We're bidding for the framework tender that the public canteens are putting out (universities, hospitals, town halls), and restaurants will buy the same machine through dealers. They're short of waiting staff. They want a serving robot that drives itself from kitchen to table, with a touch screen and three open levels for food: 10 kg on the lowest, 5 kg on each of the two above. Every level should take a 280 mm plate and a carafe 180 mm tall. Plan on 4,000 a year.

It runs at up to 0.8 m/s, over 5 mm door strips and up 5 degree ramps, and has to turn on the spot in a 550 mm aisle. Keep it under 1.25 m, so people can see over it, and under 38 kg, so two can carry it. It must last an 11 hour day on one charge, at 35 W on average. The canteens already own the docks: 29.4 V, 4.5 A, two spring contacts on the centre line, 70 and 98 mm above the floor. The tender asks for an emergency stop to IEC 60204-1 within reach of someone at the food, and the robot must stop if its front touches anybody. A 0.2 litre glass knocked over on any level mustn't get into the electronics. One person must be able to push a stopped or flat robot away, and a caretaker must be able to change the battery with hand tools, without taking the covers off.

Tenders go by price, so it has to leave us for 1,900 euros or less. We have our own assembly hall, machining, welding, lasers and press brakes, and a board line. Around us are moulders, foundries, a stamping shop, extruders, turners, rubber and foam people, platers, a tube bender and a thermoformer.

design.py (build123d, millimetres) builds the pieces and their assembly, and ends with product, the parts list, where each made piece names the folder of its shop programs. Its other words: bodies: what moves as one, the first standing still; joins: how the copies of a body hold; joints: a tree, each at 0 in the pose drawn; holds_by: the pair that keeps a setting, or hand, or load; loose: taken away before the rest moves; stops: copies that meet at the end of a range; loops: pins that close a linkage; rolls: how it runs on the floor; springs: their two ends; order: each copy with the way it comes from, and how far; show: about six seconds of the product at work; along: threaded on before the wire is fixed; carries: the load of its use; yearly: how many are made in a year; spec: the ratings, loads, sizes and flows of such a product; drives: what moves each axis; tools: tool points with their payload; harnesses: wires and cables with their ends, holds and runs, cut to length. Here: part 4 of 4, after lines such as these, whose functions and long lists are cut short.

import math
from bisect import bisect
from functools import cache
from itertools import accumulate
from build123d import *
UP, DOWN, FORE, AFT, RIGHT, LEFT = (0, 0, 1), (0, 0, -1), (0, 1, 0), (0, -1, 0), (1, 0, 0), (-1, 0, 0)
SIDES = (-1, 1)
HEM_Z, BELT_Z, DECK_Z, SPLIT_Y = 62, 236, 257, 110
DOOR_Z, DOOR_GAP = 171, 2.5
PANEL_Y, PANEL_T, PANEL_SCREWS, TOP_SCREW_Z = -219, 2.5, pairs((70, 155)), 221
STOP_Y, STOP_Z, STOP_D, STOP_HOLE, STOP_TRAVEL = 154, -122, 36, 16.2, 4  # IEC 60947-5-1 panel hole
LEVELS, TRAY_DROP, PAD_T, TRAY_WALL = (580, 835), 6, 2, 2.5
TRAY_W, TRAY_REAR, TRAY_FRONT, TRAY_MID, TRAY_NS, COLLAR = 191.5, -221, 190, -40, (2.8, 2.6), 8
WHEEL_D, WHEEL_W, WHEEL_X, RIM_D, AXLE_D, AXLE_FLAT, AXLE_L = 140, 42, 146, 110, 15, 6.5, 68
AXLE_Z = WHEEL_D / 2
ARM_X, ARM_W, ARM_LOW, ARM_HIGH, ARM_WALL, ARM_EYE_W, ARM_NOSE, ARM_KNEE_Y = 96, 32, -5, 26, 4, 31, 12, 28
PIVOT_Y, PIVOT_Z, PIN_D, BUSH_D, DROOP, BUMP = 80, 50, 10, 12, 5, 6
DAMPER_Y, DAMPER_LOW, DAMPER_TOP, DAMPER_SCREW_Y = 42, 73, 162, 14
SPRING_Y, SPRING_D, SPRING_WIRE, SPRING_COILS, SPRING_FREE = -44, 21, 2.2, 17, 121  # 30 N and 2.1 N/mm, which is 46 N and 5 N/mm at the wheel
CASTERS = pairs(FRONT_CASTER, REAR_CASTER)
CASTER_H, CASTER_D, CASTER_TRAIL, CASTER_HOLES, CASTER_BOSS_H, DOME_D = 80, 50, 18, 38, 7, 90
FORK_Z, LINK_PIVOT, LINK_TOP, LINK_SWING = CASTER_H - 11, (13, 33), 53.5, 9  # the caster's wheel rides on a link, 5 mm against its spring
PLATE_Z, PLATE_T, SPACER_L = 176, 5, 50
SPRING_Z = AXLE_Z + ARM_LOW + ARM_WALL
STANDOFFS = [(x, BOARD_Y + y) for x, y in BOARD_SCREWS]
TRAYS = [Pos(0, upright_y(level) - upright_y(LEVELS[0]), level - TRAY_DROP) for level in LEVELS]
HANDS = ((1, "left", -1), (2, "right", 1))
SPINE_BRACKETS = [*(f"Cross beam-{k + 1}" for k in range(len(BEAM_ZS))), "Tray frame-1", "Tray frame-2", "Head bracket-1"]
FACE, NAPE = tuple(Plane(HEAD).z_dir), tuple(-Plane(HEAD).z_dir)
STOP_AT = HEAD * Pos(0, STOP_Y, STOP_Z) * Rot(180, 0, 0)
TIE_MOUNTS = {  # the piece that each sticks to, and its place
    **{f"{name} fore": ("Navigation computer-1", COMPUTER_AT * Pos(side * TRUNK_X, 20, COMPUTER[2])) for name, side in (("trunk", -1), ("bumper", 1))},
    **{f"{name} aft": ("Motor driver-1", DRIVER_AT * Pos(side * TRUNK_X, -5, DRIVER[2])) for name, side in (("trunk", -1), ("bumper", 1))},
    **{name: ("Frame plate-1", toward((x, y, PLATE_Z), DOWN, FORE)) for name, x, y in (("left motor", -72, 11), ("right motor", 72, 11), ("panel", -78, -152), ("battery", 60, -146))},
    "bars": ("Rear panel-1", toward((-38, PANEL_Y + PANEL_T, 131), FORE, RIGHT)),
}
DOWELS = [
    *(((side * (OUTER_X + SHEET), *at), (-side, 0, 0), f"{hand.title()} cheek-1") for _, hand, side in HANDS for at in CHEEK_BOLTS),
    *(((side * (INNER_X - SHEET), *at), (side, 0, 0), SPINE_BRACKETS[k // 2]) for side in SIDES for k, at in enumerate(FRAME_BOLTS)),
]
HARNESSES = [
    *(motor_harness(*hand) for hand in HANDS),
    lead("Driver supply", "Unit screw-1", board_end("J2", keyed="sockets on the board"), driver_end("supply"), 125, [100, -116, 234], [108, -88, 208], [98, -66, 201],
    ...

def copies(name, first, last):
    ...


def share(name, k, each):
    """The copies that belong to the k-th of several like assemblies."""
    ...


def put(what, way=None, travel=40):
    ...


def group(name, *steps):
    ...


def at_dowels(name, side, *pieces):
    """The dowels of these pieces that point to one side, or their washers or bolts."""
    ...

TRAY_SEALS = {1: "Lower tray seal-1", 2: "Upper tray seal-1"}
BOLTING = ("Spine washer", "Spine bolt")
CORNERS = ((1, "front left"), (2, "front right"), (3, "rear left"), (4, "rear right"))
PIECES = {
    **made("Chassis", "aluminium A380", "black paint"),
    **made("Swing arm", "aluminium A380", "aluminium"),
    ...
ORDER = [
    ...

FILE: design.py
    *(group(f"{hand} upright", put(f"Upright-{k}"), put(f"@dowelled {hand.title()} cheek-1", (side, 0, 0)), *(put(share(name, k, 2), (-side, 0, 0)) for name in BOLTING)) for k, hand, side in HANDS),
    group("spine", put("@left upright"), *(put(f"@dowelled {piece}", RIGHT) for piece in SPINE_BRACKETS), put("@right upright", RIGHT),
          *(put(at_dowels(name, side, *SPINE_BRACKETS), (side, 0, 0)) for side in SIDES for name in BOLTING),
          put(copies("Edge guard", 1, 2), UP, 20), put("Stereo camera-3", FORE), put(copies("Sensor screw", 9, 10), DOWN, 30)),
    put("@spine", UP, 60), put(copies("Cheek screw", 1, 6), UP, 120),
    group("visor", put("Visor-1"), put("Ceiling window-1", UP), put("Ceiling camera-1", DOWN, 110), put(copies("Camera screw", 7, 8), DOWN, 110)),
    put("@visor", UP, 110), put(copies("Visor screw", 1, 2), DOWN, 100),
    group("nose", put("Nose-1"), put(["Left eye window-1", "Right eye window-1"], AFT, 120), put("Switching edge-1", FORE, 80)),
    put("@nose", FORE, 140), put(copies("Nose screw", 1, 2), FORE),
    group("battery", put("Battery-1"), put("Battery pad-1", DOWN), put("Battery pad-2", UP)),
    put("@battery", DOWN, 150), put("Battery hatch-1", DOWN), put(copies("Hatch screw", 1, 4), DOWN, 50),
    {"put": ["Base shell-1"], "path": [[0, -1, 0], [0, 0, 230], [0, -350, 0]]},
    put("Rear door-1", AFT, 150), put(copies("Shell screw", 1, 6), DOWN, 80), put("Rear screw-1", AFT),
    group("front", put("Spine front-1"), put("Bow tie window-1", AFT, 110)),
    put("@front", FORE, 140), put(copies("Front screw", 1, 6), AFT, 60),
    group("face", put("Bezel-1"), put("Touch screen-1", FACE)),
    group("head", put("Head back-1"), put(["Screen processor-1", "Antenna-1"], FACE), put(copies("Processor screw", 1, 4), FACE), put("@face", FACE, 50), put(copies("Bezel screw", 1, 4), NAPE)),
    put("@head", FACE, 100), put(copies("Head screw", 1, 2), NAPE, 100),
    group("throat", put("Throat-1"), put(["Stop switch-1", "Stop button-1"], NAPE, 70), put(["Stop nut-1", "Load camera-3"], FACE, 90), put(copies("Camera screw", 5, 6), FACE, 70)),
    {"put": ["@throat"], "path": [[0, -14, -14], [0, -340, 0]]}, put(copies("Throat screw", 1, 4), NAPE, 100), put(copies("Cover plug", 5, 8), NAPE),
    {"put": ["Spine back-1"], "path": [[0, -200, 0], [0, 0, 6], [0, -250, 0]]}, put(copies("Cover screw", 1, 6), AFT, 450), put(copies("Cover plug", 1, 4), AFT),
    put("Deck seal-1", (0, -0.6, 0.8)),
    {"put": ["Deck-1"], "path": [[0, 0, 50], [0, -390, 0]]},
    put(copies("Deck washer", 1, 4), UP, 60), put(copies("Deck screw", 1, 4), UP, 60), put(copies("Deck plug", 1, 4), UP),
    *(step for k in (1, 2) for step in (
        group(f"tray {k}", put(f"Tray top-{k}"), put(TRAY_SEALS[k], FORE), put([f"Load camera-{k}", f"Light board-{k}"], DOWN), put([*share("Camera screw", k, 2), *share("Light screw", k, 2)], DOWN)),
        {"put": [f"@tray {k}"], "path": [[0, -4, 30], [0, -400, 0]]},
        put(share("Tray screw", k, 4), DOWN, 60),
        group(f"belly {k}", put(f"Tray belly-{k}"), put(f"Diffuser-{k}", UP)),
        {"put": [f"@belly {k}"], "path": [[0, 0, -55], [0, -400, 0]]},
        put(share("Belly screw", k, 6), DOWN, 70),
        put(f"Tray pad-{k}", UP, 20))),
    put("Bumper-1", FORE, 140), put("Port cover-1", AFT),
]

product = {
    "name": "Restaurant serving robot",
    "yearly": 4000,
    "pieces": PIECES,
    "bodies": {
        "base": ["Chassis-1"],
        **{f"{hand} arm": [*(f"{name}-{k}" for name in ("Swing arm", "Hub stator", "Axle cap", "Damper pin", "Damper clip")), *share("Axle screw", k, 2), *share("Pivot bush", k, 2)] for k, hand, _ in HANDS},
        **{f"{hand} damper {part}": [f"Damper {part}-{k}"] for k, hand, _ in HANDS for part in ("tube", "rod")},
        **{f"{hand} wheel": [f"Hub rotor-{k}", f"Tyre-{k}", *share("Hub bearing", k, 2)] for k, hand, _ in HANDS},
        **{f"{corner} fork": [f"Caster fork-{k}", f"Caster spring-{k}"] for k, corner in CORNERS},
        **{f"{corner} link": [f"Caster link-{k}"] for k, corner in CORNERS},
        **{f"{corner} caster": [f"Caster wheel-{k}"] for k, corner in CORNERS},
        "stop button": ["Stop button-1"],
        "port cover": ["Port cover-1"],
    },
    "joins": [
        *([bush, f"Swing arm-{k}", "press"] for k in (1, 2) for bush in share("Pivot bush", k, 2)),
        *([name, f"Pivot bracket-{k}", "press"] for k in (1, 2) for name in share("Bracket nut", k, 2)),
        *([f"Buffer-{k}", "Chassis-1", "glue"] for k in (1, 2)),
        *([f"Buffer-{k + 2}", f"Spring guide-{k}", "glue"] for k in (1, 2)),
        *([f"Battery pad-{k}", "Battery-1", "glue"] for k in (1, 2)),
        *([name, "Frame plate-1", "press"] for name in copies("Standoff", 1, len(STANDOFFS))),
        *([f"Spine dowel-{k}", on, "press"] for k, (_, _, on) in enumerate(DOWELS, 1)),
        *([name, f"Contact bar-{k}", "press"] for k in (1, 2) for name in share("Contact stud", k, 2)),
        *([f"Tie mount-{k}", on, "glue"] for k, (on, _) in enumerate(TIE_MOUNTS.values(), 1)),
        *([name, "Rear panel-1", "snap"] for name in ("Power switch-1", "Freewheel switch-1")),
        *([name, "Nose-1", "glue"] for name in ("Left eye window-1", "Right eye window-1", "Switching edge-1", "Bumper-1")),
        *([name, "Deck-1", "press"] for name in copies("Deck plug", 1, 4)),
        *([name, cover, "press"] for k, cover in ((1, "Spine back-1"), (2, "Throat-1")) for name in share("Cover plug", k, 4)),
        ["Bow tie window-1", "Spine front-1", "glue"],
        ["Deck seal-1", "Spine back-1", "glue"],
        ["Ceiling window-1", "Visor-1", "glue"],
        ["Antenna-1", "Head back-1", "glue"],
        ["Touch screen-1", "Bezel-1", "glue"],  # a frame of adhesive tape
        *([f"Diffuser-{k}", f"Tray belly-{k}", "glue"] for k in (1, 2)),
        *([seal, f"Tray top-{k}", "glue"] for k, seal in TRAY_SEALS.items()),
        *([f"Tray pad-{k}", f"Tray top-{k}", "rests"] for k in (1, 2)),
    ],
    "joints": [
        # Below 0 the drive wheel reaches down into a hollow, above 0 it rides over a hump; a level floor holds the arm at 0
        *(joint for _, hand, side in HANDS for joint in (
            {"name": f"{hand} suspension", "type": "hinge", "on": "base", "moves": f"{hand} arm", "at": [side * ARM_X, PIVOT_Y, PIVOT_Z], "axis": LEFT, "range": [-DROOP, BUMP]},
            {"name": f"{hand} damper eye", "type": "hinge", "on": "base", "moves": f"{hand} damper tube", "at": [side * ARM_X, DAMPER_Y, DAMPER_TOP], "axis": LEFT},
            {"name": f"{hand} damper", "type": "slide", "on": f"{hand} damper tube", "moves": f"{hand} damper rod", "at": [side * ARM_X, DAMPER_Y, (DAMPER_LOW + DAMPER_TOP) / 2], "axis": UP},
            {"name": f"{hand} wheel", "type": "hinge", "on": f"{hand} arm", "moves": f"{hand} wheel", "at": [side * WHEEL_X, 0, AXLE_Z], "axis": LEFT})),
        *(joint for (_, corner), (x, y) in zip(CORNERS, CASTERS) for joint in (
            {"name": f"{corner} swivel", "type": "hinge", "on": "base", "moves": f"{corner} fork", "at": [x, y, CASTER_H - 9], "axis": UP},
            {"name": f"{corner} link", "type": "hinge", "on": f"{corner} fork", "moves": f"{corner} link", "at": [x, y + LINK_PIVOT[0], LINK_PIVOT[1]], "axis": LEFT, "range": [0, LINK_SWING]},
            {"name": f"{corner} caster", "type": "hinge", "on": f"{corner} link", "moves": f"{corner} caster", "at": [x, y - CASTER_TRAIL, CASTER_D / 2], "axis": LEFT})),
        {"name": "stop", "type": "slide", "on": "base", "moves": "stop button", "at": list(STOP_AT.position), "axis": FACE, "range": [0, STOP_TRAVEL], "holds_by": ["Stop switch-1", "Stop button-1"]},
        {"name": "port cover", "type": "slide", "on": "base", "moves": "port cover", "at": [0, PANEL_Y - 5, DOOR_Z], "axis": AFT, "range": [0, 30], "loose": True},
    ],
    "loops": [{"between": [f"{hand} damper rod", f"{hand} arm"], "at": [side * ARM_X, DAMPER_Y, DAMPER_LOW], "axis": LEFT} for _, hand, side in HANDS],
    "stops": [{"joint": f"{hand} suspension", "at": at, "between": [f"Swing arm-{k}", f"Buffer-{k + first}"]} for k, hand, _ in HANDS for at, first in ((-DROOP, 0), (BUMP, 2))],
    "springs": [
        *({"copy": f"Wheel spring-{k}", "from": ["base", [side * ARM_X, SPRING_Y, PLATE_Z]], "to": [f"{hand} arm", [side * ARM_X, SPRING_Y, SPRING_Z]]} for k, hand, side in HANDS),
        *({"copy": f"Caster spring-{k}", "from": [f"{corner} fork", [x, y - CASTER_TRAIL, FORK_Z]], "to": [f"{corner} link", [x, y - CASTER_TRAIL, LINK_TOP]]} for (k, corner), (x, y) in zip(CORNERS, CASTERS)),
    ],
    "drives": [{"joint": f"{hand} wheel", "by": [f"Hub stator-{k}", f"Hub rotor-{k}"], "rated": 3.5, "peak": 8, "speed": 655, "brake": False} for k, hand, _ in HANDS],  # 0.8 m/s
    "rolls": {"along": FORE, "wheels": [*([f"{hand} wheel", f"Tyre-{k}"] for k, hand, _ in HANDS), *([f"{corner} caster", f"Caster wheel-{k}"] for k, corner in CORNERS)]},
    "tools": [{"on": "Deck-1", "at": [0, -40, DECK_Z], "payload_kg": 10}, *({"on": f"Tray top-{k}", "at": [0, TRAY_MID + tray.position.Y, level], "payload_kg": 5} for k, tray, level in zip((1, 2), TRAYS, LEVELS))],
    "carries": [{"on": ["Deck-1"], "newtons": 100}, {"on": ["Tray top-1"], "newtons": 50}, {"on": ["Tray top-2"], "newtons": 50}],
    "harnesses": HARNESSES,
    "order": ORDER,
    "show": [
        {"move": {"roll": 280}, "seconds": 0.9, "steady": True},
        {"move": {"roll": 350, **{f"{hand} suspension": 4 for _, hand, _ in HANDS}}, "seconds": 0.25, "steady": True},
        {"move": {"roll": 420, **{f"{hand} suspension": 0 for _, hand, _ in HANDS}}, "seconds": 0.25, "steady": True},
        {"move": {"roll": 700}, "seconds": 0.9, "steady": True},
        {"light": True, "seconds": 1},
        {"move": {"roll": 620, **{f"{corner} swivel": 180 for _, corner in CORNERS}}, "seconds": 0.7},
        {"move": {"roll": 0}, "seconds": 1.6},
        {"move": {"stop": STOP_TRAVEL}, "seconds": 0.4},
    ],
    "spec": {"size": [384, 468, 1111], "grams": 34000, "volts": 25.9, "watts": 35, "run_hours": 11},
}
